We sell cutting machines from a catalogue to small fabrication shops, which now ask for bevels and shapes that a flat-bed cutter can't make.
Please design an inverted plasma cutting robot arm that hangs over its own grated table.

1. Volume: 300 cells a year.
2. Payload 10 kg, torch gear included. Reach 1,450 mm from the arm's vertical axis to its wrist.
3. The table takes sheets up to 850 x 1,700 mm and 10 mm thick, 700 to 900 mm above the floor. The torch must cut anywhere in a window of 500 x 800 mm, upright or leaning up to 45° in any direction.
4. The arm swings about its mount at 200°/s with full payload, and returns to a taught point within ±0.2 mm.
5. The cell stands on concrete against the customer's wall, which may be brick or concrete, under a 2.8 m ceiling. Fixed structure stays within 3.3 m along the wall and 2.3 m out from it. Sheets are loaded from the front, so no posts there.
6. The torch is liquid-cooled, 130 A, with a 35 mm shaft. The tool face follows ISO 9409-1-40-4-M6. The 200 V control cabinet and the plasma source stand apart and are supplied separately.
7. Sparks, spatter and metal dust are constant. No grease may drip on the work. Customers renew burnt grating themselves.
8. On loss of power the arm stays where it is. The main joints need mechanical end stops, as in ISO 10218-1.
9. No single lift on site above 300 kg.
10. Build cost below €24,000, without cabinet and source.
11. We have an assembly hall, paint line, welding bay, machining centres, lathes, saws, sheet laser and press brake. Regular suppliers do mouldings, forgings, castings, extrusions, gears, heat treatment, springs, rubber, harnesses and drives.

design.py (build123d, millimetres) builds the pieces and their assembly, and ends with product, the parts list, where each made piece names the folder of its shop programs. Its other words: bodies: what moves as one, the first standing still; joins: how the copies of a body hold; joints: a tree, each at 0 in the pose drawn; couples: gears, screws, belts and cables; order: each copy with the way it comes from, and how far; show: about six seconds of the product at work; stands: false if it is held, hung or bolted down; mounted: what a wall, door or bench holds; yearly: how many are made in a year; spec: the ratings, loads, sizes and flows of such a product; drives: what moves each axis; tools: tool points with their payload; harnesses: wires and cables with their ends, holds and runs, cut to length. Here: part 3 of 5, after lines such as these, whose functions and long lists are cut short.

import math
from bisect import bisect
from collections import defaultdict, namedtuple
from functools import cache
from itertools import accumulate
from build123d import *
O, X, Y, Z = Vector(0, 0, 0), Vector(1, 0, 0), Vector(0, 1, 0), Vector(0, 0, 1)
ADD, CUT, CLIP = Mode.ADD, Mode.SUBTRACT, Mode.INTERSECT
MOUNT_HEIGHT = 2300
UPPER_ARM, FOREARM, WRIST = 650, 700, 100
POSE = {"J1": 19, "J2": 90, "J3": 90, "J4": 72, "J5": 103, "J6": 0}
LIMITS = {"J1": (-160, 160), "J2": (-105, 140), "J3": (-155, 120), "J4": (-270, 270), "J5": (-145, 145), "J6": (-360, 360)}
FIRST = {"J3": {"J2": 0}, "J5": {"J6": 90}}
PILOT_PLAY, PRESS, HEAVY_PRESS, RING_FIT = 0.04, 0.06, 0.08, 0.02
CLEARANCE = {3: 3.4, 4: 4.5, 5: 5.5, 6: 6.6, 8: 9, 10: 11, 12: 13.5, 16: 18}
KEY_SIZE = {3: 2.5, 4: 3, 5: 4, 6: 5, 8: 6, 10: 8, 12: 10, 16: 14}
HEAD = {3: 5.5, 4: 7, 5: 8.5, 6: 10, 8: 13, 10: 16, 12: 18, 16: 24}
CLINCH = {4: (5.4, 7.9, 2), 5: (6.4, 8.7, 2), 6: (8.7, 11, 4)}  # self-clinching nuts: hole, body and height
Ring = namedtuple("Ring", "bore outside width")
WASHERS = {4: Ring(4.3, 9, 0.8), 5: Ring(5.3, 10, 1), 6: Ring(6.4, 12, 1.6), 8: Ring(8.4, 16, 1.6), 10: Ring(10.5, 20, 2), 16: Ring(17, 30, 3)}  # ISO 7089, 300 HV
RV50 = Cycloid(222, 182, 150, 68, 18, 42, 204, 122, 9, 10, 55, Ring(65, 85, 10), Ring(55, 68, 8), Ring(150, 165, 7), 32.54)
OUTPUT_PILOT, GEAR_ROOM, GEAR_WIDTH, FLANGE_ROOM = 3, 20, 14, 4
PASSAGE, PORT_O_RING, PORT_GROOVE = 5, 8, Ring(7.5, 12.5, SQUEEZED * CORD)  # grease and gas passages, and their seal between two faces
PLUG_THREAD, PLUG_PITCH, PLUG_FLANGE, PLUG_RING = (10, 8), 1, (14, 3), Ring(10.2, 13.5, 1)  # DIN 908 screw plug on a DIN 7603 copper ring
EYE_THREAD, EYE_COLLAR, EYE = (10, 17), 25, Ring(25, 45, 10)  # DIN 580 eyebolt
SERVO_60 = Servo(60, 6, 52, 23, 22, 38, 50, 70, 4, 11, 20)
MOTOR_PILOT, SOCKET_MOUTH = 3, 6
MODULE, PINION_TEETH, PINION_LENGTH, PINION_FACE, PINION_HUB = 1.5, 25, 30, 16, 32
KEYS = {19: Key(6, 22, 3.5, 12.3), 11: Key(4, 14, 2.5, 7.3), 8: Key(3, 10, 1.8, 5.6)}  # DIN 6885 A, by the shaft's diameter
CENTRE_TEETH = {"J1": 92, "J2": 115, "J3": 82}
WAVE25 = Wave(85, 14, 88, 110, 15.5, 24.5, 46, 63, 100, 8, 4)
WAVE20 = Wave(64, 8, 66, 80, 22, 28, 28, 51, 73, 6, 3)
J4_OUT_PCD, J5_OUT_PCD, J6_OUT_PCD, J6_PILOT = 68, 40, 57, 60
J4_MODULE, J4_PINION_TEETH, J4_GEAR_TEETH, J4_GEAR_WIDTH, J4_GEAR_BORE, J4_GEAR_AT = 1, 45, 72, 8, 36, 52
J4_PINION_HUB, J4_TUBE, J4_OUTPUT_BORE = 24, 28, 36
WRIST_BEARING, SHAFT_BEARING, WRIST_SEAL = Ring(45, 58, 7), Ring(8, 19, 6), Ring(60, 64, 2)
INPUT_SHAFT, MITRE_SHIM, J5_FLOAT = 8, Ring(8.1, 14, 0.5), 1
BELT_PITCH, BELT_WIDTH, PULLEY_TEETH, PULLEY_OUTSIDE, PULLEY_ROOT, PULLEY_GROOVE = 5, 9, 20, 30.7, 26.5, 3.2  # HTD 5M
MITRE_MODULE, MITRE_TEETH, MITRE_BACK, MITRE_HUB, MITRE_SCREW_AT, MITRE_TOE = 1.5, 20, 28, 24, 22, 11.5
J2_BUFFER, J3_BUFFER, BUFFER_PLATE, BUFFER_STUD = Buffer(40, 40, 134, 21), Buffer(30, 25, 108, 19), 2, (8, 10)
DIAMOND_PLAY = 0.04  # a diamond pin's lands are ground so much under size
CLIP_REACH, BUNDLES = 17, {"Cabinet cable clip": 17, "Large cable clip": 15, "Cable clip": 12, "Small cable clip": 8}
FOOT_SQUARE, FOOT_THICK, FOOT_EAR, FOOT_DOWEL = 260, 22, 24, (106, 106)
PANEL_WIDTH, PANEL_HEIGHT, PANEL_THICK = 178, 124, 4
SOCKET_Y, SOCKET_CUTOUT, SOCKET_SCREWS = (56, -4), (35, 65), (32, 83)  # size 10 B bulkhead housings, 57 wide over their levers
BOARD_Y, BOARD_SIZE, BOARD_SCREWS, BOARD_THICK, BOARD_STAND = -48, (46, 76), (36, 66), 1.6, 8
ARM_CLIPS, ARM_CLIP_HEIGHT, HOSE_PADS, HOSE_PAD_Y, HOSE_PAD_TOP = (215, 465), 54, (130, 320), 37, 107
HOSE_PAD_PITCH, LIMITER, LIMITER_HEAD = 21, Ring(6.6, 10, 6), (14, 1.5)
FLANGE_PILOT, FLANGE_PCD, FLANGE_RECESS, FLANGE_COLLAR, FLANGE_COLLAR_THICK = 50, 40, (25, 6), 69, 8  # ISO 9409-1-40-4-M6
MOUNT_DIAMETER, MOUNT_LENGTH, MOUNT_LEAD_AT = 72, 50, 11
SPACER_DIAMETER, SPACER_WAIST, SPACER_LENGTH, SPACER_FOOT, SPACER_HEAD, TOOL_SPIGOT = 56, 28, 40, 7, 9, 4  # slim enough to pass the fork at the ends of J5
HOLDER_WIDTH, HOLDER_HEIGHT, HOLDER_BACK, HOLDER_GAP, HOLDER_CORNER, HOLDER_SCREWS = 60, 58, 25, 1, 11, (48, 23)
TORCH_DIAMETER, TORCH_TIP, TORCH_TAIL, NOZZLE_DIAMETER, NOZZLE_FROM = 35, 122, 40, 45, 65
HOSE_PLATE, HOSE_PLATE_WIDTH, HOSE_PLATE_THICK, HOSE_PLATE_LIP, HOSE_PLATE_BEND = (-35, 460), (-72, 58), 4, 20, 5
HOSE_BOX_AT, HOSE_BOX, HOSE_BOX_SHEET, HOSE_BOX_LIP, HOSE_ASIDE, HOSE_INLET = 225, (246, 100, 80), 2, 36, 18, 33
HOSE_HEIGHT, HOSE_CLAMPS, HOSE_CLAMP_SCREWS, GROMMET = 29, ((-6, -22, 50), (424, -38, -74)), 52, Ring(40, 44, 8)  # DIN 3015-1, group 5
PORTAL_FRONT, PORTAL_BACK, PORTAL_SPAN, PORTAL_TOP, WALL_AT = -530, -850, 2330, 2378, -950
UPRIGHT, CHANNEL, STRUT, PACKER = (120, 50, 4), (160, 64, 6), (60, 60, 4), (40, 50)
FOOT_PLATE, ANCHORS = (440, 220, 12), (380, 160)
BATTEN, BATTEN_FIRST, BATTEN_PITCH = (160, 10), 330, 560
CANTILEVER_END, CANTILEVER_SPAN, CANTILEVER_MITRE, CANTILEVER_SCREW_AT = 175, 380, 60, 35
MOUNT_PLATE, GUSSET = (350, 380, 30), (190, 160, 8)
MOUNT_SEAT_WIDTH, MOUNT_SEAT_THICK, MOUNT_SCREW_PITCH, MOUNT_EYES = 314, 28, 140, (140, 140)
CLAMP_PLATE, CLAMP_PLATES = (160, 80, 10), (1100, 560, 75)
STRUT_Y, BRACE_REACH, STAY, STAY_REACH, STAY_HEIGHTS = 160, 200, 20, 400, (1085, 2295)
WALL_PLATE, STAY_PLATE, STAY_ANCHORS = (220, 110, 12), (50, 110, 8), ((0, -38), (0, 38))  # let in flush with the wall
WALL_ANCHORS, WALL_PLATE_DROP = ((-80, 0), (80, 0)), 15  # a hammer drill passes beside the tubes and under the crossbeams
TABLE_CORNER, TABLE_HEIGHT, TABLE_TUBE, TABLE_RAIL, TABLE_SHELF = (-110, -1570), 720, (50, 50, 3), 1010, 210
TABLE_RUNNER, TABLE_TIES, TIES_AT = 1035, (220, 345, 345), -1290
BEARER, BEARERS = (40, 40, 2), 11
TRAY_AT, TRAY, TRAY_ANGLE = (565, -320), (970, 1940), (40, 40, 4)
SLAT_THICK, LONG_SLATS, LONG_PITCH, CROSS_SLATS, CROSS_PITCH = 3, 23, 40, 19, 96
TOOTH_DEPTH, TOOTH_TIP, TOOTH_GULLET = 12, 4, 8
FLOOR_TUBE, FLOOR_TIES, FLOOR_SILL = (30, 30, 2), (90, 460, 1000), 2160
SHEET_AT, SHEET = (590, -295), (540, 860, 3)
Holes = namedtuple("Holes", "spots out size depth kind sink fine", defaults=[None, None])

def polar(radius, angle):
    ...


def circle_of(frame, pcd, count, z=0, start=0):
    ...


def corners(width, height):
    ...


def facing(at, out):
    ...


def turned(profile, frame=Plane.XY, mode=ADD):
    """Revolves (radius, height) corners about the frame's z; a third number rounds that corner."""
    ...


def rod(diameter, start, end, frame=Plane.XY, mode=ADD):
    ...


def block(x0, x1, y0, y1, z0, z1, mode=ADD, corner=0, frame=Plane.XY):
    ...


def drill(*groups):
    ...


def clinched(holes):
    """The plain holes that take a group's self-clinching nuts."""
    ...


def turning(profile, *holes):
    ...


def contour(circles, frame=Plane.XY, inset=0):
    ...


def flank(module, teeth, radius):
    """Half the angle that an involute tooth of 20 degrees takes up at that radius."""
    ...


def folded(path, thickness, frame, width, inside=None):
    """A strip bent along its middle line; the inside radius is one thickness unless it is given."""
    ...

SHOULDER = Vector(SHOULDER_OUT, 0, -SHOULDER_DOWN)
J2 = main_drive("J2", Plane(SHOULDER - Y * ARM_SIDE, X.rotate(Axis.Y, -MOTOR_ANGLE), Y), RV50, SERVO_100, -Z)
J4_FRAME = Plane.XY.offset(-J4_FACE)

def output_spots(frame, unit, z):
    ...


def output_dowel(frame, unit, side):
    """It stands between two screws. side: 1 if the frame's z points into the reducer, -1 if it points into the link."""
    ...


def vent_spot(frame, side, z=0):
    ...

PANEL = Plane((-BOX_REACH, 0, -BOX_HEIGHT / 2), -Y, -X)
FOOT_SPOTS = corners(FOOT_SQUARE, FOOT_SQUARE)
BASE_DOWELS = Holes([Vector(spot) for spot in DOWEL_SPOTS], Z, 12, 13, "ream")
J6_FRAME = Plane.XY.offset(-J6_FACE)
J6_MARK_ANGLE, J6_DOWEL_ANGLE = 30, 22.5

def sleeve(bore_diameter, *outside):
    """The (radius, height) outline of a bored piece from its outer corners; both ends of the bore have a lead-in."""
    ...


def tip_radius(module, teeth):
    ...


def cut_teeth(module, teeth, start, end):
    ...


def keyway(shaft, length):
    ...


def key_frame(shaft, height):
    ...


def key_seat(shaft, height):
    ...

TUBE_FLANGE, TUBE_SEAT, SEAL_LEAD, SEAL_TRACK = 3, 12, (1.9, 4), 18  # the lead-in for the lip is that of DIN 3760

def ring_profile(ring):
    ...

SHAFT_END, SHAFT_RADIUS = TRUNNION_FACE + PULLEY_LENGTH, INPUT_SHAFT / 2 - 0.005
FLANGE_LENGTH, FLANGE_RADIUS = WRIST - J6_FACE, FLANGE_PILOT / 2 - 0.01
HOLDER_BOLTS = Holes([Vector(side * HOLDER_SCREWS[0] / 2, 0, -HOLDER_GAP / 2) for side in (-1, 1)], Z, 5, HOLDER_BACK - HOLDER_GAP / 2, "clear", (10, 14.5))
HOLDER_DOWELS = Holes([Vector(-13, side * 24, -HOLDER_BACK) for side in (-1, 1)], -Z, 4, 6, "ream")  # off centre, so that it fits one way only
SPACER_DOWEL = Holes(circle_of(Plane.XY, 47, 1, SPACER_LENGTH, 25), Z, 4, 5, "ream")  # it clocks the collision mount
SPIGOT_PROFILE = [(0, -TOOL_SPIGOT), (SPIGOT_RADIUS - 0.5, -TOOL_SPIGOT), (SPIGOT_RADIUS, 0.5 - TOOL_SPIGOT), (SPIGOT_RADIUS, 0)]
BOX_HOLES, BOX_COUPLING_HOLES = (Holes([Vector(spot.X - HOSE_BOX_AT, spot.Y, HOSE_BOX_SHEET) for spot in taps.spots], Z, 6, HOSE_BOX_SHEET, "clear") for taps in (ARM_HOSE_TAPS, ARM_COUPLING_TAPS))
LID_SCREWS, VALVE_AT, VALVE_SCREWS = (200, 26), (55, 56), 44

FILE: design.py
BOX_NUTS = [Holes([Vector(x * LID_SCREWS[0] / 2, side * HOSE_BOX[1] / 2, LID_SCREWS[1]) for x in (-1, 1)], Y * side, 4, HOSE_BOX_SHEET, "clinch") for side in (-1, 1)]
LID_HOLES = [Holes([spot + taps.out * HOSE_BOX_SHEET for spot in taps.spots], taps.out, 4, HOSE_BOX_SHEET, "clear") for taps in BOX_NUTS]
BOX_RELIEF = 2 * HOSE_BOX_SHEET
BOX_EARTH = Holes([Vector(-HOSE_BOX[0] / 2, -28, 56)], -X, 5, HOSE_BOX_SHEET, "clinch")  # on a land that is left bare
# The valve is screwed to a pad of the coupling, with an O-ring round the gas port. The lid is notched round the pad and lifts off past it
GAS_PORT, VALVE_PAD = Vector(35, HOSE_BOX[1] / 2 + HOSE_BOX_SHEET + 1, 48), (60, 20)
LID_NOTCH = (VALVE_PAD[0] + 2, GAS_PORT.Z + VALVE_PAD[1] / 2 + 1)


def make_hose_box():
    length, width, height = HOSE_BOX
    middle = HOSE_BOX_SHEET / 2
    with BuildPart() as box:
        for half, rise, frame, wide in ((length / 2 - middle, height, Plane.XZ, width), (width / 2 - middle, HOSE_BOX_LIP, Plane.YZ, length - 2 * BOX_RELIEF)):
            folded([(-half, rise), (-half, middle), (half, middle), (half, rise)], HOSE_BOX_SHEET, frame, wide - 2 * BOX_RELIEF)
        rod(GROMMET.outside, -length, length, facing((0, HOSE_ASIDE, HOSE_INLET), X), CUT)
        drill(BOX_HOLES, BOX_COUPLING_HOLES, *map(clinched, (*BOX_NUTS, BOX_EARTH)))
    return box.part


def make_hose_box_lid():
    half, top = (HOSE_BOX[1] + HOSE_BOX_SHEET) / 2, HOSE_BOX[2] + HOSE_BOX_SHEET / 2
    with BuildPart() as lid:
        folded([(-half, HOSE_BOX_SHEET), (-half, top), (half, top), (half, HOSE_BOX_SHEET)], HOSE_BOX_SHEET, Plane.YZ, HOSE_BOX[0])
        block(GAS_PORT.X - LID_NOTCH[0] / 2, GAS_PORT.X + LID_NOTCH[0] / 2, 0, HOSE_BOX[1], 0, LID_NOTCH[1], CUT)
        drill(*LID_HOLES)
    return lid.part


# ================================================================ portal and table: sections lie along z
def tube_section(size, start, end):
    width, height, wall = size
    block(-width / 2, width / 2, -height / 2, height / 2, start, end, corner=2 * wall)
    block(wall - width / 2, width / 2 - wall, wall - height / 2, height / 2 - wall, start, end, CUT, corner=wall)


def saw_cut(at, mitre, keep):
    split(bisect_by=Plane(Z * at, z_dir=Z.rotate(Axis.Y, -mitre)), keep=keep)


def tube(size, length, mitres=(0, 0)):
    with BuildPart() as piece:
        tube_section(size, -size[0], length + size[0])
        saw_cut(0, mitres[0], Keep.TOP)
        saw_cut(length, mitres[1], Keep.BOTTOM)
    return piece.part


def channel_section(start, end):
    height, flange, wall = CHANNEL
    block(-height / 2, height / 2, 0, flange, start, end)
    block(wall - height / 2, height / 2 - wall, wall, flange, start, end, CUT)


def bar(width, height, length):
    with BuildPart() as piece:
        block(-width / 2, width / 2, -height / 2, height / 2, 0, length)
    return piece.part


UPRIGHT_LENGTH = PORTAL_TOP - FOOT_PLATE[2]
BATTEN_LENGTH = PORTAL_FRONT - PORTAL_BACK - 2 * UPRIGHT[0]
CANTILEVER_START = PORTAL_BACK + CHANNEL[0] / 2 * math.tan(math.radians(CANTILEVER_MITRE))
BRACE_LENGTH, STAY_LENGTH = BRACE_REACH * math.sqrt(2), STAY_REACH * math.sqrt(2)
ANCHOR_HOLES = Holes([Vector(x, y, FOOT_PLATE[2]) for x, y in corners(*ANCHORS)], Z, 16, FOOT_PLATE[2], "clear")
MOUNT_PLATE_HOLES = Holes([Vector(x, y, MOUNT_SEAT_THICK) for x, y in FOOT_SPOTS], Z, 16, MOUNT_SEAT_THICK, "clear")
# One of the base's dowels slides into a hole, the other into a slot that points at it
MOUNT_PLATE_SLOT, MOUNT_SLOT_DEPTH = [(FOOT_DOWEL[0] + k, FOOT_DOWEL[1] + k, (BASE_DOWELS.size + PILOT_PLAY) / 2) for k in (1, -1)], 14
MOUNT_PLATE_DOWELS = Holes(BASE_DOWELS.spots[:1], -Z, BASE_DOWELS.size + RING_FIT, MOUNT_SLOT_DEPTH, "ream")
# The plate is never welded. It is bolted to the base on the bench, hoisted by its eyebolts between the cantilevers,
# and screwed to the packers, which are shimmed to it where they aren't level
MOUNT_SCREW_XS = [k * MOUNT_SCREW_PITCH for k in (-1, 0, 1)]
MOUNT_PLATE_SCREWS = Holes([Vector(x, side * (CANTILEVER_SPAN - PACKER[0]) / 2, MOUNT_SEAT_THICK - MOUNT_PLATE[2]) for side in (-1, 1) for x in MOUNT_SCREW_XS], -Z, 12, MOUNT_PLATE[2], "clear", (20, 13))
MOUNT_PLATE_EYES = Holes([Vector(x, y, MOUNT_SEAT_THICK) for x, y in corners(*MOUNT_EYES)], Z, EYE_THREAD[0], EYE_THREAD[1] + 2.5, "tap")  # blind, as they lie over the base's mouth
MOUNT_PLATE_FIXTURE = Holes([Vector(x, y, MOUNT_SEAT_THICK) for x, y in corners(200, 354)], Z, 6, MOUNT_PLATE[2], "clear")  # for the mill's table
PACKER_TAPS = Holes([Vector(0, -PACKER[1] / 2, MOUNT_PLATE[0] / 2 + x) for x in MOUNT_SCREW_XS], -Y, MOUNT_PLATE_SCREWS.size, 27, "tap")
CANTILEVER_TAP = Holes([Vector(-CHANNEL[0] / 4, 0, CANTILEVER_SCREW_AT)], -Y, 8, CHANNEL[2], "tap through")
CROSSBEAM_TAPS = Holes([Vector(-CHANNEL[0] / 2, CHANNEL[1] / 2, PORTAL_SPAN / 2 + y - CLIP_REACH) for y in SOCKET_Y], -X, 5, CHANNEL[2], "tap through")  # for cable clips


def make_foot_plate():
    with BuildPart() as plate:
        with BuildSketch():
            RectangleRounded(*FOOT_PLATE[:2], 10)
        extrude(amount=FOOT_PLATE[2])
        drill(ANCHOR_HOLES)
    return plate.part


def anchor_plate(size, anchors, screw):
    with BuildPart() as plate:
        with BuildSketch():
            RectangleRounded(*size[:2], 5)
        extrude(amount=size[2])
        drill(Holes([Vector(x, y, size[2]) for x, y in anchors], Z, screw, size[2], "clear"))
    return plate.part


def make_wall_plate():
    return anchor_plate(WALL_PLATE, WALL_ANCHORS, 16)


def make_stay_plate():
    return anchor_plate(STAY_PLATE, STAY_ANCHORS, 10)


def make_upright():
    return tube(UPRIGHT, UPRIGHT_LENGTH)


def make_batten():
    return bar(*BATTEN, BATTEN_LENGTH)


def make_crossbeam():
    with BuildPart() as beam:
        channel_section(0, PORTAL_SPAN)
        drill(CROSSBEAM_TAPS)
    return beam.part


def cantilever(mitre, *holes):
    with BuildPart() as beam:
        channel_section(PORTAL_BACK - 10, CANTILEVER_END)
        saw_cut(CANTILEVER_START, mitre, Keep.TOP)  # the saw's steepest mitre
        drill(*holes)
    return beam.part


def make_near_cantilever():
    return cantilever(-CANTILEVER_MITRE, CANTILEVER_TAP)


def make_far_cantilever():
    return cantilever(CANTILEVER_MITRE)


def make_gusset():
    with BuildPart() as gusset:
        with BuildSketch():
            Polygon((0, 0), (0, -GUSSET[1]), (15, -GUSSET[1]), (GUSSET[0], -15), (GUSSET[0], 0), align=None)
        extrude(amount=GUSSET[2])
    return gusset.part


def make_packer():
    with BuildPart() as packer:
        add(bar(*PACKER, MOUNT_PLATE[0]))
        drill(PACKER_TAPS)
    return packer.part


def make_mounting_plate():
    length, width, thick = MOUNT_PLATE
    with BuildPart() as plate:
        block(-length / 2, length / 2, -width / 2, width / 2, MOUNT_SEAT_THICK - thick, MOUNT_SEAT_THICK, corner=5)
        block(-length, length, -MOUNT_SEAT_WIDTH / 2, MOUNT_SEAT_WIDTH / 2, -thick, 0, CUT)
        extrude(contour(MOUNT_PLATE_SLOT), MOUNT_SLOT_DEPTH, mode=CUT)
        drill(MOUNT_PLATE_HOLES, MOUNT_PLATE_DOWELS, MOUNT_PLATE_SCREWS, MOUNT_PLATE_EYES, MOUNT_PLATE_FIXTURE)
    return plate.part


HANGING_CLAMP, LEVEL_CLAMP = Plane((-50, 0, CLAMP_PLATE[2]), -X, Z), Plane((40, 0, CLAMP_PLATE[2]), -Y, Z)
CLAMP_PLATE_TAPS = Holes([spot for frame in (HANGING_CLAMP, LEVEL_CLAMP) for spot in circle_of(frame, HOSE_CLAMP_SCREWS, 2, 0, 90)], Z, 6, CLAMP_PLATE[2], "tap through")


def make_clamp_plate():
    with BuildPart() as plate:
        add(bar(*CLAMP_PLATE))
        drill(CLAMP_PLATE_TAPS)
    return plate.part


def make_wall_strut():
    return tube(STRUT, PORTAL_FRONT - WALL_AT)


def make_brace():
    return tube(STRUT, BRACE_LENGTH, (-45, 45))

def make_stay():
    with BuildPart() as stay:
        rod(STAY, -STAY, STAY_LENGTH + STAY)
        saw_cut(0, -45, Keep.TOP)
        saw_cut(STAY_LENGTH, 45, Keep.BOTTOM)
    return stay.part


def make_table_leg():
    return tube(TABLE_TUBE, TABLE_HEIGHT)


def make_table_rail():
    return tube(TABLE_TUBE, TABLE_RAIL)


def make_table_runner():
    return tube(TABLE_TUBE, TABLE_RUNNER)


def make_short_table_tie():
    return tube(TABLE_TUBE, TABLE_TIES[0])


def make_long_table_tie():
    return tube(TABLE_TUBE, TABLE_TIES[1])


# A low frame on the floor ties the table to a sill along the wall.
FLOOR_RUNNER_FROM = TABLE_CORNER[1] + TABLE_TUBE[0] + TABLE_RUNNER
FLOOR_RUNNER = FLOOR_TIES[-1] + FLOOR_TUBE[0] / 2 - FLOOR_RUNNER_FROM
FLOOR_RAIL, WALL_TIE = TABLE_RAIL - 2 * FLOOR_TUBE[0], TABLE_CORNER[0] + TABLE_TUBE[0] - WALL_AT - FLOOR_TUBE[0]


def make_floor_runner():
    return tube(FLOOR_TUBE, FLOOR_RUNNER)


def make_floor_rail():
    return tube(FLOOR_TUBE, FLOOR_RAIL)


def make_wall_tie():
    return tube(FLOOR_TUBE, WALL_TIE)


def make_wall_sill():
    return tube(FLOOR_TUBE, FLOOR_SILL)


def make_tray_bearer():
    return tube(BEARER, TRAY[0])


def tray_angle(length):
    width, height, wall = TRAY_ANGLE
    with BuildPart() as side:
        with BuildSketch():
            Polygon((0, 0), (width, 0), (width, wall), (wall, wall), (wall, height), (0, height), align=None)
        extrude(amount=length / 2 + 10, both=True)
        saw_cut(-length / 2, 45, Keep.TOP)
        saw_cut(length / 2, -45, Keep.BOTTOM)
    return side.part


def make_tray_side():
    return tray_angle(TRAY[1])


def make_tray_end():
    return tray_angle(TRAY[0])


TRAY_HEIGHT = TABLE_HEIGHT + BEARER[1]
GRATE_HEIGHT, SLAT_HEIGHT = TRAY_HEIGHT + TRAY_ANGLE[1], TRAY_ANGLE[1] - TRAY_ANGLE[2]


def slat(span, count, pitch, teeth, edge):
    """A saw-toothed bar, with that many teeth from one halving slot to the next. The slots are in its upper or its lower edge;
    the latter kind reaches down to the bearers between the tray's ledges."""
    top, tooth = SLAT_HEIGHT / 2, pitch / teeth
    with BuildPart() as piece:
        with BuildSketch():
            Rectangle(span - 2 * TRAY_ANGLE[2] - 1, SLAT_HEIGHT)
            if edge < 0:
                with Locations((0, -TRAY_ANGLE[2])):
                    Rectangle(span - 2 * TRAY_ANGLE[0] - 4, SLAT_HEIGHT)
            with GridLocations(tooth, 0, teeth * (count + 1) - 1, 1):
                Polygon(((TOOTH_TIP - tooth) / 2, top), (-TOOTH_GULLET / 2, top - TOOTH_DEPTH), (TOOTH_GULLET / 2, top - TOOTH_DEPTH), ((tooth - TOOTH_TIP) / 2, top), align=None, mode=CUT)
            with Locations((0, edge * top - TOOTH_DEPTH / 2)), GridLocations(pitch, 0, count, 1):
                Rectangle(SLAT_THICK + 0.4, SLAT_HEIGHT + 1, mode=CUT)
        extrude(amount=SLAT_THICK)
    return piece.part


def make_long_slat():
    return slat(TRAY[1], CROSS_SLATS, CROSS_PITCH, 2, -1)


def make_cross_slat():
    return slat(TRAY[0], LONG_SLATS, LONG_PITCH, 1, 1)


def make_work_sheet():
    return bar(*SHEET)


# ================================================================ bought: servo motors (origin on the flange, shaft along +z)
PLUGS = {"Mini-Fit 2x3": (13.8, 9.6, 9), "Micro-Fit 2x3": (9.9, 6.9, 6), "Micro-Fit 2x4": (12.9, 6.9, 6), "JST PHD 2x4": (9.8, 5, 4.5)}


def motor_sockets(servo):
    """Power and brake, then encoder: the plug's kind, and a frame on the socket's mouth."""
    back = -servo.stator - servo.brake - servo.encoder / 2
    kinds = ("Micro-Fit 2x3", "JST PHD 2x4") if servo is SERVO_60 else ("Mini-Fit 2x3", "Micro-Fit 2x4")
    return [(kind, Plane((side * (servo.cap / 2 + PLUGS[kind][1] / 2 + 1.5), SOCKET_MOUTH, back), Z, Y)) for kind, side in zip(kinds, (1, -1))]


def motor_frame(servo, start, end):
    """A length of the square body, with its corners cut back for the screws."""
    with BuildSketch(Plane.XY.offset(start)) as outline:
        Rectangle(servo.square, servo.square)
        with PolarLocations(servo.pcd / 2 + 14, 4, 45, rotate=False):
            RectangleRounded(22 + HEAD[servo.screw], 22 + HEAD[servo.screw], HEAD[servo.screw] / 2, mode=CUT)
    extrude(outline.sketch, end - start)


def stator(servo):
    half = servo.square / 2
    with BuildPart() as housing:
        block(-half, half, -half, half, -servo.flange, 0, corner=servo.square / 10)
        motor_frame(servo, -servo.stator, -servo.flange)
        turned([(0, 0), ((servo.pilot - PILOT_PLAY) / 2, 0), ((servo.pilot - PILOT_PLAY) / 2, MOTOR_PILOT - 0.5), (servo.pilot / 2 - 0.5, MOTOR_PILOT), (0, MOTOR_PILOT)])
        rod(servo.shaft + 3.1, -servo.stator, MOTOR_PILOT, mode=CUT)
        rod(half + 1, 7 - servo.stator, -11, mode=CUT)
        drill(Holes(circle_of(Plane.XY, servo.pcd, 4, 0, 45), Z, servo.screw, servo.flange, "clear"))
    return housing.part


def shaft_tap(servo):
    return Holes([Z * servo.shaft_length], Z, 6, 16, "tap")


def rotor(servo):
    journal, magnets, shaft = servo.shaft / 2 + 1.5, servo.square / 4, servo.shaft / 2 - 0.005
    tail, shoulder = -servo.stator - servo.brake - 8, max(servo.shaft_length + 1 - PINION_LENGTH, 4)
    with BuildPart() as piece:
        turned([(0, tail), (journal, tail), (journal, 7.2 - servo.stator), (magnets, 7.2 - servo.stator), (magnets, -11.2), (journal, -11.2), (journal, shoulder),
                (shaft, shoulder), (shaft, servo.shaft_length - 0.5), (shaft - 0.5, servo.shaft_length), (0, servo.shaft_length)])
        key_seat(servo.shaft, key_height(servo))
        if servo is not SERVO_60:
            drill(shaft_tap(servo))
    return piece.part


def key_height(servo):
    return servo.shaft_length - (1 if servo is SERVO_60 else 3) - KEYS[servo.shaft].length / 2


def brake(servo):
    with BuildPart() as housing:
        motor_frame(servo, -servo.stator - servo.brake, -servo.stator)
        rod(servo.shaft + 3.4, -servo.stator - servo.brake, 0, mode=CUT)
        rod(0.7 * servo.square, -servo.stator - 6, 0, mode=CUT)
    return housing.part


def encoder(servo):
    front, r = -servo.stator - servo.brake, servo.cap / 2
    with BuildPart() as cap:
        turned([(r - 3, front), (r, front), (r, front - servo.encoder, 3), (0, front - servo.encoder), (0, front - 9), (r - 3, front - 9)])
        for kind, mouth in motor_sockets(servo):
            long, wide, deep = PLUGS[kind]
            block(-long / 2 - 2, long / 2 + 2, -wide / 2 - 2.2, wide / 2 + 2.2, -deep - 5, 0, frame=mouth)
            block(-long / 2 - 0.2, long / 2 + 0.2, -wide / 2 - 0.2, wide / 2 + 0.2, -deep, 0, CUT, frame=mouth)
    return cap.part


# ================================================================ bought: reducers (origin on the output face)
def main_bearing(unit):
    return Ring(unit.output - 14, unit.output + 10, 10)


def main_bearing_heights(unit):
    return 5 + unit.output_seal.width, unit.length - 19


def cycloid_case(unit):
    race, body, seal = main_bearing(unit), (unit.body - PILOT_PLAY) / 2, unit.body / 2 + 2
    low, high = main_bearing_heights(unit)
    with BuildPart() as case:
        turned([(unit.output_seal.outside / 2, 4), (body, 4), (body, unit.flange_from), (unit.flange / 2, unit.flange_from, 1), (unit.flange / 2, unit.seat),
                (seal + 1.3, unit.seat), (seal + 1.3, unit.seat - 1.6), (seal - 1.3, unit.seat - 1.6), (seal - 1.3, unit.seat), (body, unit.seat), (body, high + 10), (body - 1, high + 11),
                (race.outside / 2, high + 11), (race.outside / 2, high), (unit.output / 2 + 3, high), (unit.output / 2 + 3, low + race.width),
                (race.outside / 2, low + race.width), (race.outside / 2, low), (unit.output / 2 + 1, low), (unit.output / 2 + 1, low - 1), (unit.output_seal.outside / 2, low - 1)])
        with BuildSketch(Plane.XY.offset(low + race.width + 1)):  # the ring pins
            with PolarLocations(unit.output / 2 + 3, 26, 5):
                Circle(2.5)
        extrude(amount=high - low - race.width - 2)
        drill(Holes(circle_of(Plane.XY, unit.case_pcd, 8, unit.seat, 22.5), Z, unit.screw, unit.seat - unit.flange_from, "clear"))
    return case.part


def carrier_taps(unit):
    return Holes(output_spots(Plane.XY, unit, 0), -Z, unit.screw, 1.5 * unit.screw + 1, "tap through")


def cycloid_carrier(unit):
    """Output flange, two cycloid discs, hold flange, and three crankshafts with their spur gears."""
    race, sun, output = main_bearing(unit), unit.bearing.bore / 2, (unit.output - PILOT_PLAY) / 2
    low, high = main_bearing_heights(unit)
    seat, start, hollow, back = race.bore / 2 - 0.03, low + race.width, (unit.tube + 1) / 2, unit.length - 8
    middle, planet = (start + high) / 2, (output - 3 - sun) / 2
    with BuildPart() as carrier:
        turned([(unit.tube / 2 + 4.2, 0), (output - 0.5, 0), (output, 0.5), (output, low - 0.05), (seat, low - 0.05), (seat, start), (hollow, start), (hollow, TUBE_FLANGE), (unit.tube / 2 + 4.2, TUBE_FLANGE)])
        for z0, z1 in ((start + 1, middle - 0.5), (middle + 0.5, high - 1)):
            turned([(hollow + 2, z0), (output, z0), (output, z1), (hollow + 2, z1)])
        turned([(hollow, high), (seat, high), (seat, back), (sun + 0.05, back), (sun + 0.05, high + 2), (hollow, high + 2)])
        for spot in circle_of(Plane.XY, 2 * (sun + planet + 0.3), 3, 0, 60):
            rod(planet, start, back + 1, facing(spot, Z))
            rod(2 * planet, back + 1, unit.length - 1, facing(spot, Z))
        drill(carrier_taps(unit), output_dowel(Plane.XY, unit, 1))
        if unit is RV50:
            rod(PASSAGE, 0, start, facing(vent_spot(Plane.XY, 1), Z), CUT)
            turned(ring_profile(PORT_GROOVE), facing(vent_spot(Plane.XY, 1), Z), CUT)
    return carrier.part


def centre_gear(drive):
    unit, teeth = drive.unit, CENTRE_TEETH[drive.name]
    journal, start, tip = unit.bearing.bore / 2, unit.length + 3, tip_radius(MODULE, teeth)
    with BuildPart() as gear:
        turned(sleeve(unit.tube + 2, (journal, unit.length - 16.9), (journal, start), (tip, start), (tip, start + GEAR_WIDTH), (journal + 2.5, start + GEAR_WIDTH),
                      (journal + 2.5, unit.length + GEAR_ROOM), (journal, unit.length + GEAR_ROOM), (journal, unit.length + GEAR_ROOM + unit.bearing.width)))
        cut_teeth(MODULE, teeth, start, start + GEAR_WIDTH)
    return gear.part


def wave_ring(unit, hub, pilot=False):
    """Circular spline with the crossed roller bearing's outer ring."""
    body, flange, start, race = (unit.body - PILOT_PLAY) / 2, unit.flange / 2 - 0.1, unit.out_length + 0.5, unit.cup / 2 + 3
    shoulder = [(body, start), (body, unit.flange_from)] if unit.flange_from > start else []
    rear = [(body, unit.flange_to), (body, unit.length)] if unit.length > unit.flange_to else []
    end = unit.length + 17 * pilot
    if pilot:
        rear = [((J6_PILOT - PILOT_PLAY) / 2, unit.length), ((J6_PILOT - PILOT_PLAY) / 2, unit.length + 2.5), (14, unit.length + 2.5), (14, end)]
    with BuildPart() as ring:
        turned([(race - 2, start), *shoulder, (flange, unit.flange_from), (flange, unit.flange_to), *rear, (hub / 2 + 0.05, end), (hub / 2 + 0.05, unit.length - 3),
                (unit.cup / 2 + 0.2, unit.length - 3), (unit.cup / 2 + 0.2, start + 5), (race - 2, start + 5), (race + 0.5, start + 2.5)])
        drill(Holes(circle_of(Plane.XY, unit.case_pcd, unit.case_count, unit.flange_to), Z, unit.screw, unit.flange_to - unit.flange_from, "clear"))
        if unit is WAVE20:
            turned(ring_profile(WRIST_SEAL), Plane.XY.offset(start), CUT)
    return ring.part


def make_wrist_output_seal():
    """It sits in the outer ring of a size 20 unit; its lip runs on the back of the output flange."""
    inside, outside, start = WRIST_SEAL.bore / 2, WRIST_SEAL.outside / 2, WAVE20.out_length + 0.5
    return turning([(inside, start), (outside - 0.6, start - 0.8), (outside - 0.2, start - 0.8), (outside, start), (outside, start + WRIST_SEAL.width), (inside, start + WRIST_SEAL.width)])


WAVE_TAPS = {"J4": Holes(circle_of(Plane.XY, J4_OUT_PCD, 8, 0, 22.5), -Z, 5, 12, "tap through"),
             "J5": Holes(circle_of(Plane.XY, J5_OUT_PCD, 8, 0, 22.5), -Z, 5, 9.5, "tap through"),
             "J6": Holes(circle_of(Plane.XY, J6_OUT_PCD, 8), -Z, 3, 7, "tap through")}
WAVE_DOWELS = {joint: Holes(circle_of(Plane.XY, pcd, 1, 0, angle), -Z, 4, 5, "ream") for joint, pcd, angle in (("J4", J4_OUT_PCD, 0), ("J5", J5_OUT_PCD, 0), ("J6", J6_OUT_PCD, J6_DOWEL_ANGLE))}


def flexspline(unit, joint, hollow=0):
    """The cup with the bearing's inner ring, which is the output."""
    start, race, cup, output = unit.out_length + 0.5, unit.cup / 2 + 2.9, unit.cup / 2, (unit.output - PILOT_PLAY) / 2
    middle = [(hollow / 2, start + 3), (hollow / 2, TUBE_FLANGE), (hollow / 2 + 3.7, TUBE_FLANGE), (hollow / 2 + 3.7, 0)] if hollow else [(0, start + 3), (0, 0)]
    return turning([(output - 0.5, 0), (output, 0.5), (output, unit.out_length), (race - 2, unit.out_length), (race - 2, start), (race + 0.5, start + 2.5), (race - 2, start + 5),
                    (cup, start + 5), (cup, unit.length - 4), (cup - 1, unit.length - 4), (cup - 1, start + 3), *middle], WAVE_TAPS[joint], WAVE_DOWELS[joint])


def wave_cam(unit, hub):
    start, cam = unit.out_length + 3.7, unit.cup / 2 - 1.1
    return [(hub / 2, start), (hub / 2, unit.length - 11), (cam, unit.length - 11), (cam, unit.length - 3.2), (hub / 2, unit.length - 3.2)]


def hollow_wave_generator():
    seat = (J4_GEAR_BORE + PRESS) / 2
    return turning(sleeve(J4_TUBE + 1, *wave_cam(WAVE25, 40), (20, J4_GEAR_AT), (seat, J4_GEAR_AT), (seat, J4_GEAR_AT + J4_GEAR_WIDTH)))


def wave_generator(shoulder, end, key_at):
    with BuildPart() as shaft:
        turned([(0, WAVE20.out_length + 3.7), *wave_cam(WAVE20, 12), (6, shoulder), (SHAFT_RADIUS, shoulder), (SHAFT_RADIUS, end - 0.5), (SHAFT_RADIUS - 0.5, end), (0, end)])
        key_seat(INPUT_SHAFT, key_at)
    return shaft.part


# ================================================================ bought: standard parts
MITRE_SCREW = Holes([Vector(MITRE_HUB / 2, 0, MITRE_SCREW_AT)], X, 3, MITRE_HUB / 2 - 3, "tap through")


def make_mitre_gear():
    """Heights count from the apex of the pitch cone."""
    pitch, slant = MITRE_MODULE * MITRE_TEETH / 2, math.sqrt(0.5)
    heights = [k * MITRE_MODULE for k in (-1.25, 0, 1)]
    with BuildPart() as gear:
        for z in (9, 18):
            with BuildSketch(Plane.XY.offset(z)):
                Polygon(*[polar((pitch + h * slant) * z / (pitch - h * slant), 360 * k / MITRE_TEETH + side * flank(MITRE_MODULE, MITRE_TEETH / slant, pitch / slant + h) / slant)
                          for k in range(MITRE_TEETH) for side in (-1, 1) for h in heights[::-side]], align=None)
        loft(ruled=True)
        turned([(0, MITRE_TOE), (9.5, MITRE_TOE), (11.5, 9.5), (17, 13), (12.5, 17.5), (0, 17.5)], mode=CLIP)
        rod(MITRE_HUB, 17, MITRE_BACK)
        rod(INPUT_SHAFT, 0, MITRE_BACK, mode=CUT)
        keyway(INPUT_SHAFT, MITRE_BACK)
        drill(MITRE_SCREW)
    return gear.part


def belt(centres):
    inside = PULLEY_OUTSIDE / 2
    with BuildPart() as loop:
        with BuildSketch():
            with Locations((centres / 2, 0)):
                SlotCenterToCenter(centres, 2 * inside + 3.4)
                SlotCenterToCenter(centres, 2 * inside, mode=CUT)
                with GridLocations(BELT_PITCH, 2 * inside - 0.8, int(centres / BELT_PITCH) - 4, 2):
                    Circle(1.5)
        extrude(amount=BELT_WIDTH)
    return loop.part


def bearing_ring(size, outer):
    split_at = size.bore / 2 + (size.outside - size.bore) / 6 + 0.03 * outer
    edge = size.outside / 2 if outer else size.bore / 2
    return turning([(edge, 0), (split_at, 0), (split_at, size.width / 3), (split_at - 0.6, size.width / 2), (split_at, size.width * 2 / 3), (split_at, size.width), (edge, size.width)])


def lip_seal(size):
    inside, outside = size.bore / 2, size.outside / 2
    return turning([(inside + 0.5, 0), (outside, 0), (outside, size.width), (outside - 1.5, size.width), (outside - 1.5, 1.5), (inside + 2, 1.5), (inside + 2, size.width - 1),
                    (inside + 0.5, size.width - 1), (inside - 0.1, size.width - 2.5)])


def o_ring(bore_diameter, cord):
    with BuildPart() as ring:
        Torus((bore_diameter + cord) / 2, cord / 2)
    return ring.part


def hexagon(across, start, end, mode=ADD):
    with BuildSketch(Plane.XY.offset(start)) as outline:
        RegularPolygon(across / 2, 6, major_radius=False)
    extrude(outline.sketch, end - start, mode=mode)


def screw(size, length):
    r, head = size / 2, HEAD[size] / 2
    with BuildPart() as piece:
        turned([(0, -length), (r * 0.8, -length), (r, r * 0.2 - length), (r, 0), (head, 0), (head, size * 0.9), (head - size * 0.1, size), (0, size)])
        hexagon(KEY_SIZE[size], size * 0.45, size, CUT)
    return piece.part


def set_screw(size, length):
    with BuildPart() as piece:
        turned([(0, -length), (size * 0.4, -length), (size / 2, size * 0.1 - length), (size / 2, 0), (0, 0)])
        hexagon(size / 2, -0.39 * length, 0, CUT)
    return piece.part


def make_lock_nut():
    with BuildPart() as nut:
        hexagon(24, 0, 14.8)
        turned([(0, 14.8), (11.3, 14.8), (9.6, 19.6), (0, 19.6)])
        rod(16, 0, 19.6, mode=CUT)
    return nut.part


def clinch_nut(size):
    hole, body, height = CLINCH[size]
    return turning([(size / 2, -0.9), (hole / 2, -0.9), (hole / 2, 0), (body / 2, 0), (body / 2, height), (size / 2, height)])


def dowel(diameter, length):
    r = diameter / 2
    return turning([(0, 0), (r - 0.6, 0), (r, 0.6), (r, length - 0.6), (r - 0.6, length), (0, length)])


def diamond_pin(diameter, length):
    """Its upper half is relieved to two lands, on +y and -y: it locates across x only, and along x its hole may lie 0.1 off."""
    with BuildPart() as pin:
        with BuildSketch():
            Circle((diameter - DIAMOND_PLAY) / 2)
            Polygon(*[polar(diameter * (0.42, 0.63)[k % 2], 90 * k) for k in range(4)], align=None, mode=CLIP)
        extrude(amount=length)
        rod(diameter + 1, 0, length / 2)
        add(dowel(diameter, length), mode=CLIP)
    return pin.part


def buffer_pad(buffer):
    r = buffer.diameter / 2
    return turning([(0, BUFFER_PLATE), (r, BUFFER_PLATE), (r, buffer.height, 2), (0, buffer.height)])


def shank(size, length):
    """The outline of a thread that points down from the origin."""
    return [(0, -length), (size / 2 - 0.5, -length), (size / 2, 0.5 - length), (size / 2, 0)]


def buffer_stud(buffer):
    return turning([*shank(*BUFFER_STUD), (buffer.diameter / 2, 0), (buffer.diameter / 2, BUFFER_PLATE), (0, BUFFER_PLATE)])


def make_grease_plug():
    flange, thick = PLUG_FLANGE
    with BuildPart() as plug:
        turned([*shank(*PLUG_THREAD), (flange / 2, 0), (flange / 2, thick, 0.5), (0, thick)])
        hexagon(5, thick - 5, thick, CUT)
    return plug.part


def make_eyebolt():
    with BuildPart() as bolt:
        with Locations(Plane.XZ.shift_origin((0, 0, EYE.outside / 2 + 1))):
            Torus((EYE.bore + EYE.width) / 2, EYE.width / 2)
        turned([*shank(*EYE_THREAD), (EYE_COLLAR / 2, 0), (EYE_COLLAR / 2, 5), (EYE_COLLAR / 2 - 5, 8), (0, 8)])
    return bolt.part


def make_board_spacer():
    with BuildPart() as spacer:
        hexagon(5.5, 0, BOARD_STAND)
        rod(3, -PANEL_THICK, 0)
        rod(3, 2, BOARD_STAND, mode=CUT)
    return spacer.part


def cable_clip(bundle):
    """A lined P-clip: the screw at the origin, the bundle along y."""
    middle = Plane((CLIP_REACH, 0, bundle / 2 + 2), X, Y)
    with BuildPart() as clip:
        block(-6, CLIP_REACH, -6, 6, 0, 2)
        rod(bundle + 3.9, -6, 6, middle)
        rod(bundle, -6, 6, middle, CUT)
        rod(CLEARANCE[5], 0, 2, mode=CUT)
    return clip.part


BATTERY_TAPS = Holes([Vector(0, side * 14, 0) for side in (-1, 1)], -Z, 5, 12, "tap through")


def make_battery_pack():
    with BuildPart() as pack:
        block(-7, 40, -28, 28, 0, 12, corner=3)
        for x in (15, 31):
            rod(14.5, -25, 25, Plane((x, 0, 10), X, Y))
        drill(BATTERY_TAPS)
    return pack.part


SOCKET_HEIGHT, PLUG_HEIGHT, LEVER_WIDTH, PEG_AT = 28, 66, 57, (22, 8)


def make_panel_socket():
    with BuildPart() as socket:
        block(-21.5, 21.5, -46.5, 46.5, 0, 4, corner=4)
        block(-21.5, 21.5, -36.5, 36.5, 4, SOCKET_HEIGHT, corner=5)
        block(-17, 17, -28, 28, -6, 0, corner=2)
        for side in (1, -1):  # pegs for the hood's levers
            rod(5, -LEVER_WIDTH / 2, LEVER_WIDTH / 2, facing((0, side * PEG_AT[0], SOCKET_HEIGHT - PEG_AT[1]), X))
        drill(Holes([Vector(x, y, 4) for x, y in corners(*SOCKET_SCREWS)], Z, 4, 4, "clear"))
    return socket.part


def make_cable_plug():
    with BuildPart() as plug:
        block(-21.5, 21.5, -36.5, 36.5, 0, PLUG_HEIGHT - 20, corner=6)
        fillet(plug.edges().group_by(Axis.Z)[-1], 5)
        hexagon(30, PLUG_HEIGHT - 20, PLUG_HEIGHT - 8)
        rod(26, PLUG_HEIGHT - 8, PLUG_HEIGHT)
        for side in (1, -1):  # two locking levers, shut on the socket's pegs
            arm, tip, grip = LEVER_WIDTH / 2 - 3, side * (PEG_AT[0] - 7), side * 44
            folded([(-arm, tip), (-arm, grip), (arm, grip), (arm, tip)], 3, Plane.XY.offset(14.5 - PEG_AT[1]), 24)
            rod(7, -LEVER_WIDTH / 2, LEVER_WIDTH / 2, facing((0, side * PEG_AT[0], 11), X))
    return plug.part


MOUNT_HOLES = Holes(circle_of(Plane.XY, FLANGE_PCD, 4, MOUNT_LENGTH, 45), Z, 6, MOUNT_LENGTH, "clear", (11, MOUNT_LENGTH - 11))
MOUNT_TAPS = Holes([Vector(spot.X, spot.Y, MOUNT_LENGTH) for spot in HOLDER_BOLTS.spots], Z, 5, 15, "tap")
MOUNT_DOWELS = [Holes([Vector(spot.X, spot.Y, 0) for spot in SPACER_DOWEL.spots], -Z, 4, 6, "ream"), Holes([Vector(spot.X, spot.Y, MOUNT_LENGTH) for spot in HOLDER_DOWELS.spots], Z, 4, 5, "ream")]
MOUNT_OUTLET = Plane((0, -MOUNT_DIAMETER / 2, MOUNT_LEAD_AT), X, -Y)


def make_collision_mount():
    r = MOUNT_DIAMETER / 2
    bellows = [(r - 3 * (k % 2), 22 + 3 * k) for k in range(7)]
    return turning([*SPIGOT_PROFILE, (r - 3, 0), (r, 3), *bellows, (r - 4, MOUNT_LENGTH), (0, MOUNT_LENGTH)], MOUNT_HOLES, MOUNT_TAPS, *MOUNT_DOWELS)


def make_torch():
    """The origin in the holder, the nozzle toward -z. Its collar stops against the holder."""
    r = TORCH_DIAMETER / 2
    return turning([(0, -NOZZLE_FROM), (r + 1.5, -NOZZLE_FROM), (r + 1.5, -HOLDER_HEIGHT / 2), (r, -HOLDER_HEIGHT / 2), (r, TORCH_TAIL - 10), (r + 3, TORCH_TAIL - 8), (r + 3, TORCH_TAIL), (0, TORCH_TAIL)])


def make_torch_nozzle():
    r = NOZZLE_DIAMETER / 2
    return turning([(0, -TORCH_TIP), (4, -TORCH_TIP), (12, 7 - TORCH_TIP), (15, 7 - TORCH_TIP), (r, 16 - TORCH_TIP, 5), (r, -NOZZLE_FROM - 3), (r - 3, -NOZZLE_FROM), (0, -NOZZLE_FROM)])


def hose_clamp(diameter):
    with BuildPart() as half:
        block(-15, 15, -35.5, 35.5, 0, HOSE_HEIGHT, corner=4)
        rod(diameter, -20, 20, facing(Z * HOSE_HEIGHT, X), CUT)
        drill(Holes([Vector(0, side * HOSE_CLAMP_SCREWS / 2, 0) for side in (-1, 1)], -Z, 6, HOSE_HEIGHT, "clear"))
    return half.part


EARTH_TAP = Holes([Z * 14], Z, 8, 14, "tap through")


def make_earth_boss():
    return turning([(0, 0), (12.5, 0), (12.5, EARTH_TAP.depth), (0, EARTH_TAP.depth)], EARTH_TAP)


def make_grommet():
    inside, seat, half = GROMMET.bore / 2, GROMMET.outside / 2, HOSE_BOX_SHEET / 2
    return turning([(inside, -half - 3), (seat + 1, -half - 3), (seat + 1, -half), (seat, -half), (seat, half), (seat + 4, half), (seat + 4, half + 3), (inside, half + 3)])


COUPLING_LENGTH, VALVE_SIZE = 130, (110, 48, 28)
COUPLING_PORT, COUPLING_OUTLET = GAS_PORT - Z * HOSE_BOX_SHEET, Vector(COUPLING_LENGTH / 2, HOSE_ASIDE, HOSE_INLET - HOSE_BOX_SHEET)
COUPLING_TAPS = Holes([COUPLING_PORT + X * side * VALVE_SCREWS / 2 for side in (-1, 1)], Y, 4, 10, "tap")  # brass inserts
VALVE_INLET, VALVE_PORT = Vector(-VALVE_SIZE[0] / 2, -7, 12), Vector(GAS_PORT.X - VALVE_AT[0], VALVE_AT[1] - GAS_PORT.Z, 0)


def gas_way(*spots):
    """Drillings from spot to spot, which run on past each corner."""
    for a, b in zip(spots, spots[1:]):
        rod(PASSAGE, -3, (b - a).length + 3, facing(a, b - a), CUT)


def make_torch_coupling():
    with BuildPart() as coupling:
        block(-84, 84, -45, 45, 0, LIMITER.width, corner=4)
        block(-COUPLING_LENGTH / 2, COUPLING_LENGTH / 2, -20, 43, LIMITER.width, 58, corner=2)
        block(-VALVE_PAD[0] / 2, VALVE_PAD[0] / 2, -VALVE_PAD[1] / 2, VALVE_PAD[1] / 2, -14, 0, frame=Plane(COUPLING_PORT, X, Y))
        gas_way(COUPLING_PORT, Vector(GAS_PORT.X, HOSE_ASIDE, COUPLING_PORT.Z), Vector(GAS_PORT.X, HOSE_ASIDE, COUPLING_OUTLET.Z), COUPLING_OUTLET)
        turned(ring_profile(PORT_GROOVE), facing(COUPLING_PORT, -Y), CUT)
        drill(Holes([Vector(spot.X, spot.Y, LIMITER.width) for spot in BOX_COUPLING_HOLES.spots], Z, LIMITER.outside, LIMITER.width, "drill"), COUPLING_TAPS)
    return coupling.part


def make_compression_limiter():
    """It carries a screw's preload through the coupling's plastic foot."""
    inside, outside, head, top = LIMITER.bore / 2, LIMITER.outside / 2, LIMITER_HEAD[0] / 2, LIMITER.width + LIMITER_HEAD[1]
    return turning([(inside, 0), (outside, 0), (outside, LIMITER.width), (head, LIMITER.width), (head, top), (inside, top)])


def make_gas_valve():
    length, width, height = VALVE_SIZE
    with BuildPart() as valve:
        block(-length / 2, length / 2, -width / 2, width / 2, 0, height)
        chamfer(valve.edges().filter_by(Axis.Y).group_by(Axis.Z)[-1], 5)
        gas_way(VALVE_INLET, Vector(VALVE_PORT.X, VALVE_INLET.Y, VALVE_INLET.Z), VALVE_PORT + Z * VALVE_INLET.Z, VALVE_PORT)
        drill(Holes([VALVE_PORT + Vector(side * VALVE_SCREWS / 2, 0, height) for side in (-1, 1)], Z, 4, height, "clear", (8, height - 8)))
    return valve.part


# ================================================================ where each link stands
BASE_AT = Pos(0, 0, MOUNT_HEIGHT)
TURRET_AT = BASE_AT * Rot(0, 0, POSE["J1"])
ARM_AT = TURRET_AT * Plane(J2.frame.origin, X, -Y).location
ELBOW_AT = TURRET_AT * Pos(SHOULDER + X * UPPER_ARM)
FOREARM_AT = ELBOW_AT * Rot(0, 0, POSE["J4"])
WRIST_AT = FOREARM_AT * Pos(0, 0, -FOREARM)
BODY_AT = WRIST_AT * Rot(0, POSE["J5"], 0)
FLANGE_AT = BODY_AT * Plane(J6_FRAME.origin, Y, -Z).location
TOOL_AT = FLANGE_AT * Pos(0, 0, FLANGE_LENGTH)
MOUNT_AT = TOOL_AT * Pos(0, 0, SPACER_LENGTH)
HOLDER_AT = MOUNT_AT * Pos(0, 0, MOUNT_LENGTH + HOLDER_BACK)
TORCH_AT = HOLDER_AT * Rot(90, 0, 0)
PANEL_AT = BASE_AT * PANEL.location
BOARD_AT = PANEL_AT * Plane((-BOARD_Y, 0, -BOARD_STAND), -X, -Z).location
HOSE_PLATE_AT = ARM_AT * Pos(0, 0, HOSE_PAD_TOP)
HOSE_BOX_PLACE = HOSE_PLATE_AT * Pos(HOSE_BOX_AT, 0, HOSE_PLATE_THICK)
COUPLING_PLACE = HOSE_BOX_PLACE * Pos(0, 0, HOSE_BOX_SHEET)
VALVE_PLACE = HOSE_BOX_PLACE * Plane((VALVE_AT[0], GAS_PORT.Y, VALVE_AT[1]), X, Y).location
PLATE_PLACES = [Plane((PORTAL_FRONT - CHANNEL[1], y, PORTAL_TOP - CHANNEL[0] / 2), Z, -X).location for y in CLAMP_PLATES]
FLIP = Rot(180, 0, 0)

PLACES, BODIES, JOINS, JOINTS, COUPLES = defaultdict(list), defaultdict(list), [], [], []


def point(place, *local):
    return [round(v, 3) for v in (place * Pos(Vector(*local))).position]


def way(place, local=Z):
    return [round(v, 6) for v in (place * Pos(local)).position - place.position]


def copy_of(piece, body, place):
    PLACES[piece].append(place)
    BODIES[body].append(f"{piece}-{len(PLACES[piece])}")
    return BODIES[body][-1]


def put(names, direction=Z, travel=60):
    return {"put": names, "from": list(direction), "travel": travel}


def fit(piece, body, places, side=Z, travel=60, join=None):
    """One step: copies of a piece, which come from that side of their own frame; join is (kind, copies)."""
    places = places if isinstance(places, list) else [places]
    names = [copy_of(piece, body, place) for place in places]
    if join:
        JOINS.extend([name, other, join[0]] for name in names for other in join[1:])
    return put(names, way(places[0], side), travel)


def last(piece):
    return f"{piece}-{len(PLACES[piece])}"


def screws(length, body, link, holes, lift=0, travel=0):
    """Cap screws in a group of holes, all set with medium thread locker; lift is how far their heads stand off the holes' mouths."""
    lift -= holes.sink[1] if holes.sink else 0
    return fit(f"Screw M{holes.size}x{length}", body, [link * facing(spot + holes.out * lift, holes.out).location for spot in holes.spots], travel=travel or length + 2)


def washered(length, body, link, holes, travel=0, lift=0):
    """Cap screws on hard washers, where their heads would sink into a casting or into the edges of a slot."""
    seats = [link * facing(spot + holes.out * (lift - (holes.sink[1] if holes.sink else 0)), holes.out).location for spot in holes.spots]
    return [fit(f"Washer M{holes.size}", body, seats, travel=100), screws(length, body, link, holes, lift + WASHERS[holes.size].width, travel)]


def dowels(length, body, link, holes, holder, side=Z):
    """Dowels that stand half in a group of holes. They are pressed into that copy, which is the holes' own or, with side -Z, the one facing it."""
    return fit(f"Dowel {holes.size}x{length}", body, [link * facing(spot - holes.out * length / 2, holes.out).location for spot in holes.spots], side, join=("press", holder))


def diamond(length, sunk, body, link, holes, mate, holder):
    """A diamond pin in the last hole of a group, set with retaining compound; its lands are turned across the line to the dowel or pilot that it works with."""
    spot = holes.spots[-1]
    return fit(f"Diamond pin {holes.size}x{length}", body, link * Plane(spot - holes.out * sunk, mate - spot, holes.out).location, join=("glue", holder))


def dowel_pair(length, sunk, body, link, holes, holder):
    first = holes.spots[0]
    return [fit(f"Dowel {holes.size}x{length}", body, link * facing(first - holes.out * sunk, holes.out).location, join=("press", holder)), diamond(length, sunk, body, link, holes, first, holder)]


KEY_NAMES = {19: "Key", 11: "Motor key", 8: "Shaft key"}


def keyed(shaft, body, place, height):
    return fit(KEY_NAMES[shaft], body, place * key_frame(shaft, height).location, travel=20)


def grub(body, place, shaft, height):
    """A set screw on the key, with thread locker: it only keeps the hub from sliding."""
    key = KEYS[shaft]
    return fit("Set screw M3x6", body, place * facing((shaft / 2 - key.sunk + key.width + 6, 0, height), X).location, travel=14)


def nuts(sheet, body, link, holes, opening):
    """Self-clinching nuts, pressed in from behind."""
    step = fit(f"Clinch nut M{holes.size}", body, [link * facing(spot - holes.out * holes.depth, -holes.out).location for spot in holes.spots], join=("press", sheet))
    return {"put": step["put"], "path": [way(link, -holes.out * 10), way(link, opening * 100)]}


def built(name, steps, direction, travel):
    """A group that is built on the bench, and the step that fits it. Press fits are made there, where an anvil backs them."""
    return [{"group": name, "steps": steps}, put(["@" + name], direction, travel)]


def hinge(name, on, moves, place, axis=Z):
    JOINTS.append({"name": name, "type": "hinge", "on": on, "moves": moves, "at": point(place, O), "axis": way(place, axis)})
    if name in LIMITS:
        JOINTS[-1]["range"] = [limit - POSE[name] for limit in LIMITS[name]]
    if name in FIRST:
        JOINTS[-1]["after"] = {joint: angle - POSE[joint] for joint, angle in FIRST[name].items()}


hinge("J1", "base", "turret", BASE_AT)
hinge("J2", "turret", "upper arm", TURRET_AT * Pos(SHOULDER), -Y)
hinge("J3", "upper arm", "elbow", ELBOW_AT, Y)
hinge("J4", "elbow", "forearm", ELBOW_AT * J4_FRAME.location)
hinge("J5", "forearm", "wrist", WRIST_AT, Y)
hinge("J6", "wrist", "flange", TOOL_AT)


# ================================================================ order of assembly
def earth_steps(spot, post):
    place = Plane((*spot, TABLE_SHELF / 2), -X, Y).location
    return [fit("Earth boss", "base", place, join=("weld", post)), screws(16, "base", place, EARTH_TAP, 3)]

def portal_steps():
    steps, middle, beam_z = [], (PORTAL_FRONT + PORTAL_BACK) / 2, PORTAL_TOP - CHANNEL[0] / 2
    for side in (-1, 1):
        y = side * (PORTAL_SPAN + UPRIGHT[1]) / 2
        steps.append(fit("Foot plate", "base", Pos(middle, y, 0)))
        steps.append(fit("Upright", "base", [Pos(x, y, FOOT_PLATE[2]) for x in (PORTAL_FRONT - UPRIGHT[0] / 2, PORTAL_BACK + UPRIGHT[0] / 2)], join=("weld", last("Foot plate"))))
        heights = [BATTEN_FIRST + k * BATTEN_PITCH for k in range(4)] + [beam_z]
        steps.append(fit("Batten", "base", [Plane((middle - BATTEN_LENGTH / 2, y, z), Z, X).location for z in heights], Y, join=("weld", *steps[-1]["put"])))
    for x, posts in ((PORTAL_FRONT, ("Upright-1", "Upright-3")), (PORTAL_BACK + CHANNEL[1], ("Upright-2", "Upright-4"))):
        steps.append(fit("Crossbeam", "base", Plane((x, -PORTAL_SPAN / 2, beam_z), -Z, Y).location, -X, 200, ("weld", *posts)))
    beams = ("weld", "Crossbeam-1", "Crossbeam-2")
    for side, piece in ((-1, "Near cantilever"), (1, "Far cantilever")):
        y, under = side * CANTILEVER_SPAN / 2, PORTAL_TOP - CHANNEL[0] - STRUT[0]
        steps += [fit(piece, "base", Plane((0, y, PORTAL_TOP + CHANNEL[0] / 2), Z * side, X).location, X * side, join=beams),
                  fit("Gusset", "base", Plane((PORTAL_FRONT, y - side * 12 + GUSSET[2] / 2, PORTAL_TOP), X, -Y).location, -Z * side, 80, ("weld", last(piece), "Crossbeam-1")),
                  fit("Packer", "base", Plane((-MOUNT_PLATE[0] / 2, y - side * PACKER[0] / 2, PORTAL_TOP - PACKER[1] / 2), Y, X).location, -Y, join=("weld", last(piece))),
                  fit("Wall strut", "base", Plane((WALL_AT, side * STRUT_Y, under + STRUT[0] / 2), Y, X).location, -Y, join=beams),
                  fit("Brace", "base", Pos(WALL_AT, side * STRUT_Y, under - BRACE_REACH) * Rot(0, 45, 0), X, join=("weld", last("Wall strut"))),
                  *[fit("Wall plate", "base", Plane((WALL_AT - WALL_PLATE[2], side * STRUT_Y, z), Y, X).location, -Z, join=("weld", last(member)))
                    for member, z in (("Wall strut", under + STRUT[0] / 2 - WALL_PLATE_DROP), ("Brace", under - BRACE_REACH))]]
    face = -PORTAL_SPAN / 2 - UPRIGHT[1]
    return steps + [fit("Clamp plate", "base", PLATE_PLACES, join=("weld", "Crossbeam-1")), *washered(16, "base", PLACES["Near cantilever"][0], CANTILEVER_TAP),
                    *earth_steps((PORTAL_BACK + UPRIGHT[0] / 2, -face), "Upright-4"),
                    fit("Stay", "base", [Plane((WALL_AT, face - STAY_REACH, z), X - Y, X + Y).location for z in STAY_HEIGHTS], X, join=("weld", "Upright-1")),
                    *[fit("Stay plate", "base", Plane((WALL_AT - STAY_PLATE[2], face - STAY_REACH, z), Y, X).location, -Z, join=("weld", f"Stay-{k}")) for k, z in enumerate(STAY_HEIGHTS, 1)],
                    *clip_steps("Cabinet cable clip", "base", PLACES["Crossbeam"][1], [Plane(spot, Z, CROSSBEAM_TAPS.out) for spot in CROSSBEAM_TAPS.spots])]


def floor_frame_steps():
    """Its runners are welded to the insides of the middle and far legs."""
    size, left = FLOOR_TUBE[0], TABLE_CORNER[0] + TABLE_TUBE[0]
    along = lambda x, y: Plane((x, y, size / 2), X, Y).location
    across = lambda x: [Plane((x, y, size / 2), Y, X).location for y in FLOOR_TIES]
    return [fit("Floor runner", "base", along(left + size / 2, FLOOR_RUNNER_FROM), X, join=("weld", "Table leg-3", "Table leg-5")),
            fit("Floor runner", "base", along(left + TABLE_RAIL - size / 2, FLOOR_RUNNER_FROM), -X, join=("weld", "Table leg-4", "Table leg-6")),
            fit("Floor rail", "base", across(left + size), Y, join=("weld", "Floor runner-1", "Floor runner-2")),
            fit("Wall tie", "base", across(WALL_AT + size), Y, join=("weld", "Floor runner-1")),
            fit("Wall sill", "base", along(WALL_AT + size / 2, -FLOOR_SILL / 2), -Y, join=("weld", *[f"Wall tie-{k + 1}" for k in range(len(FLOOR_TIES))]))]
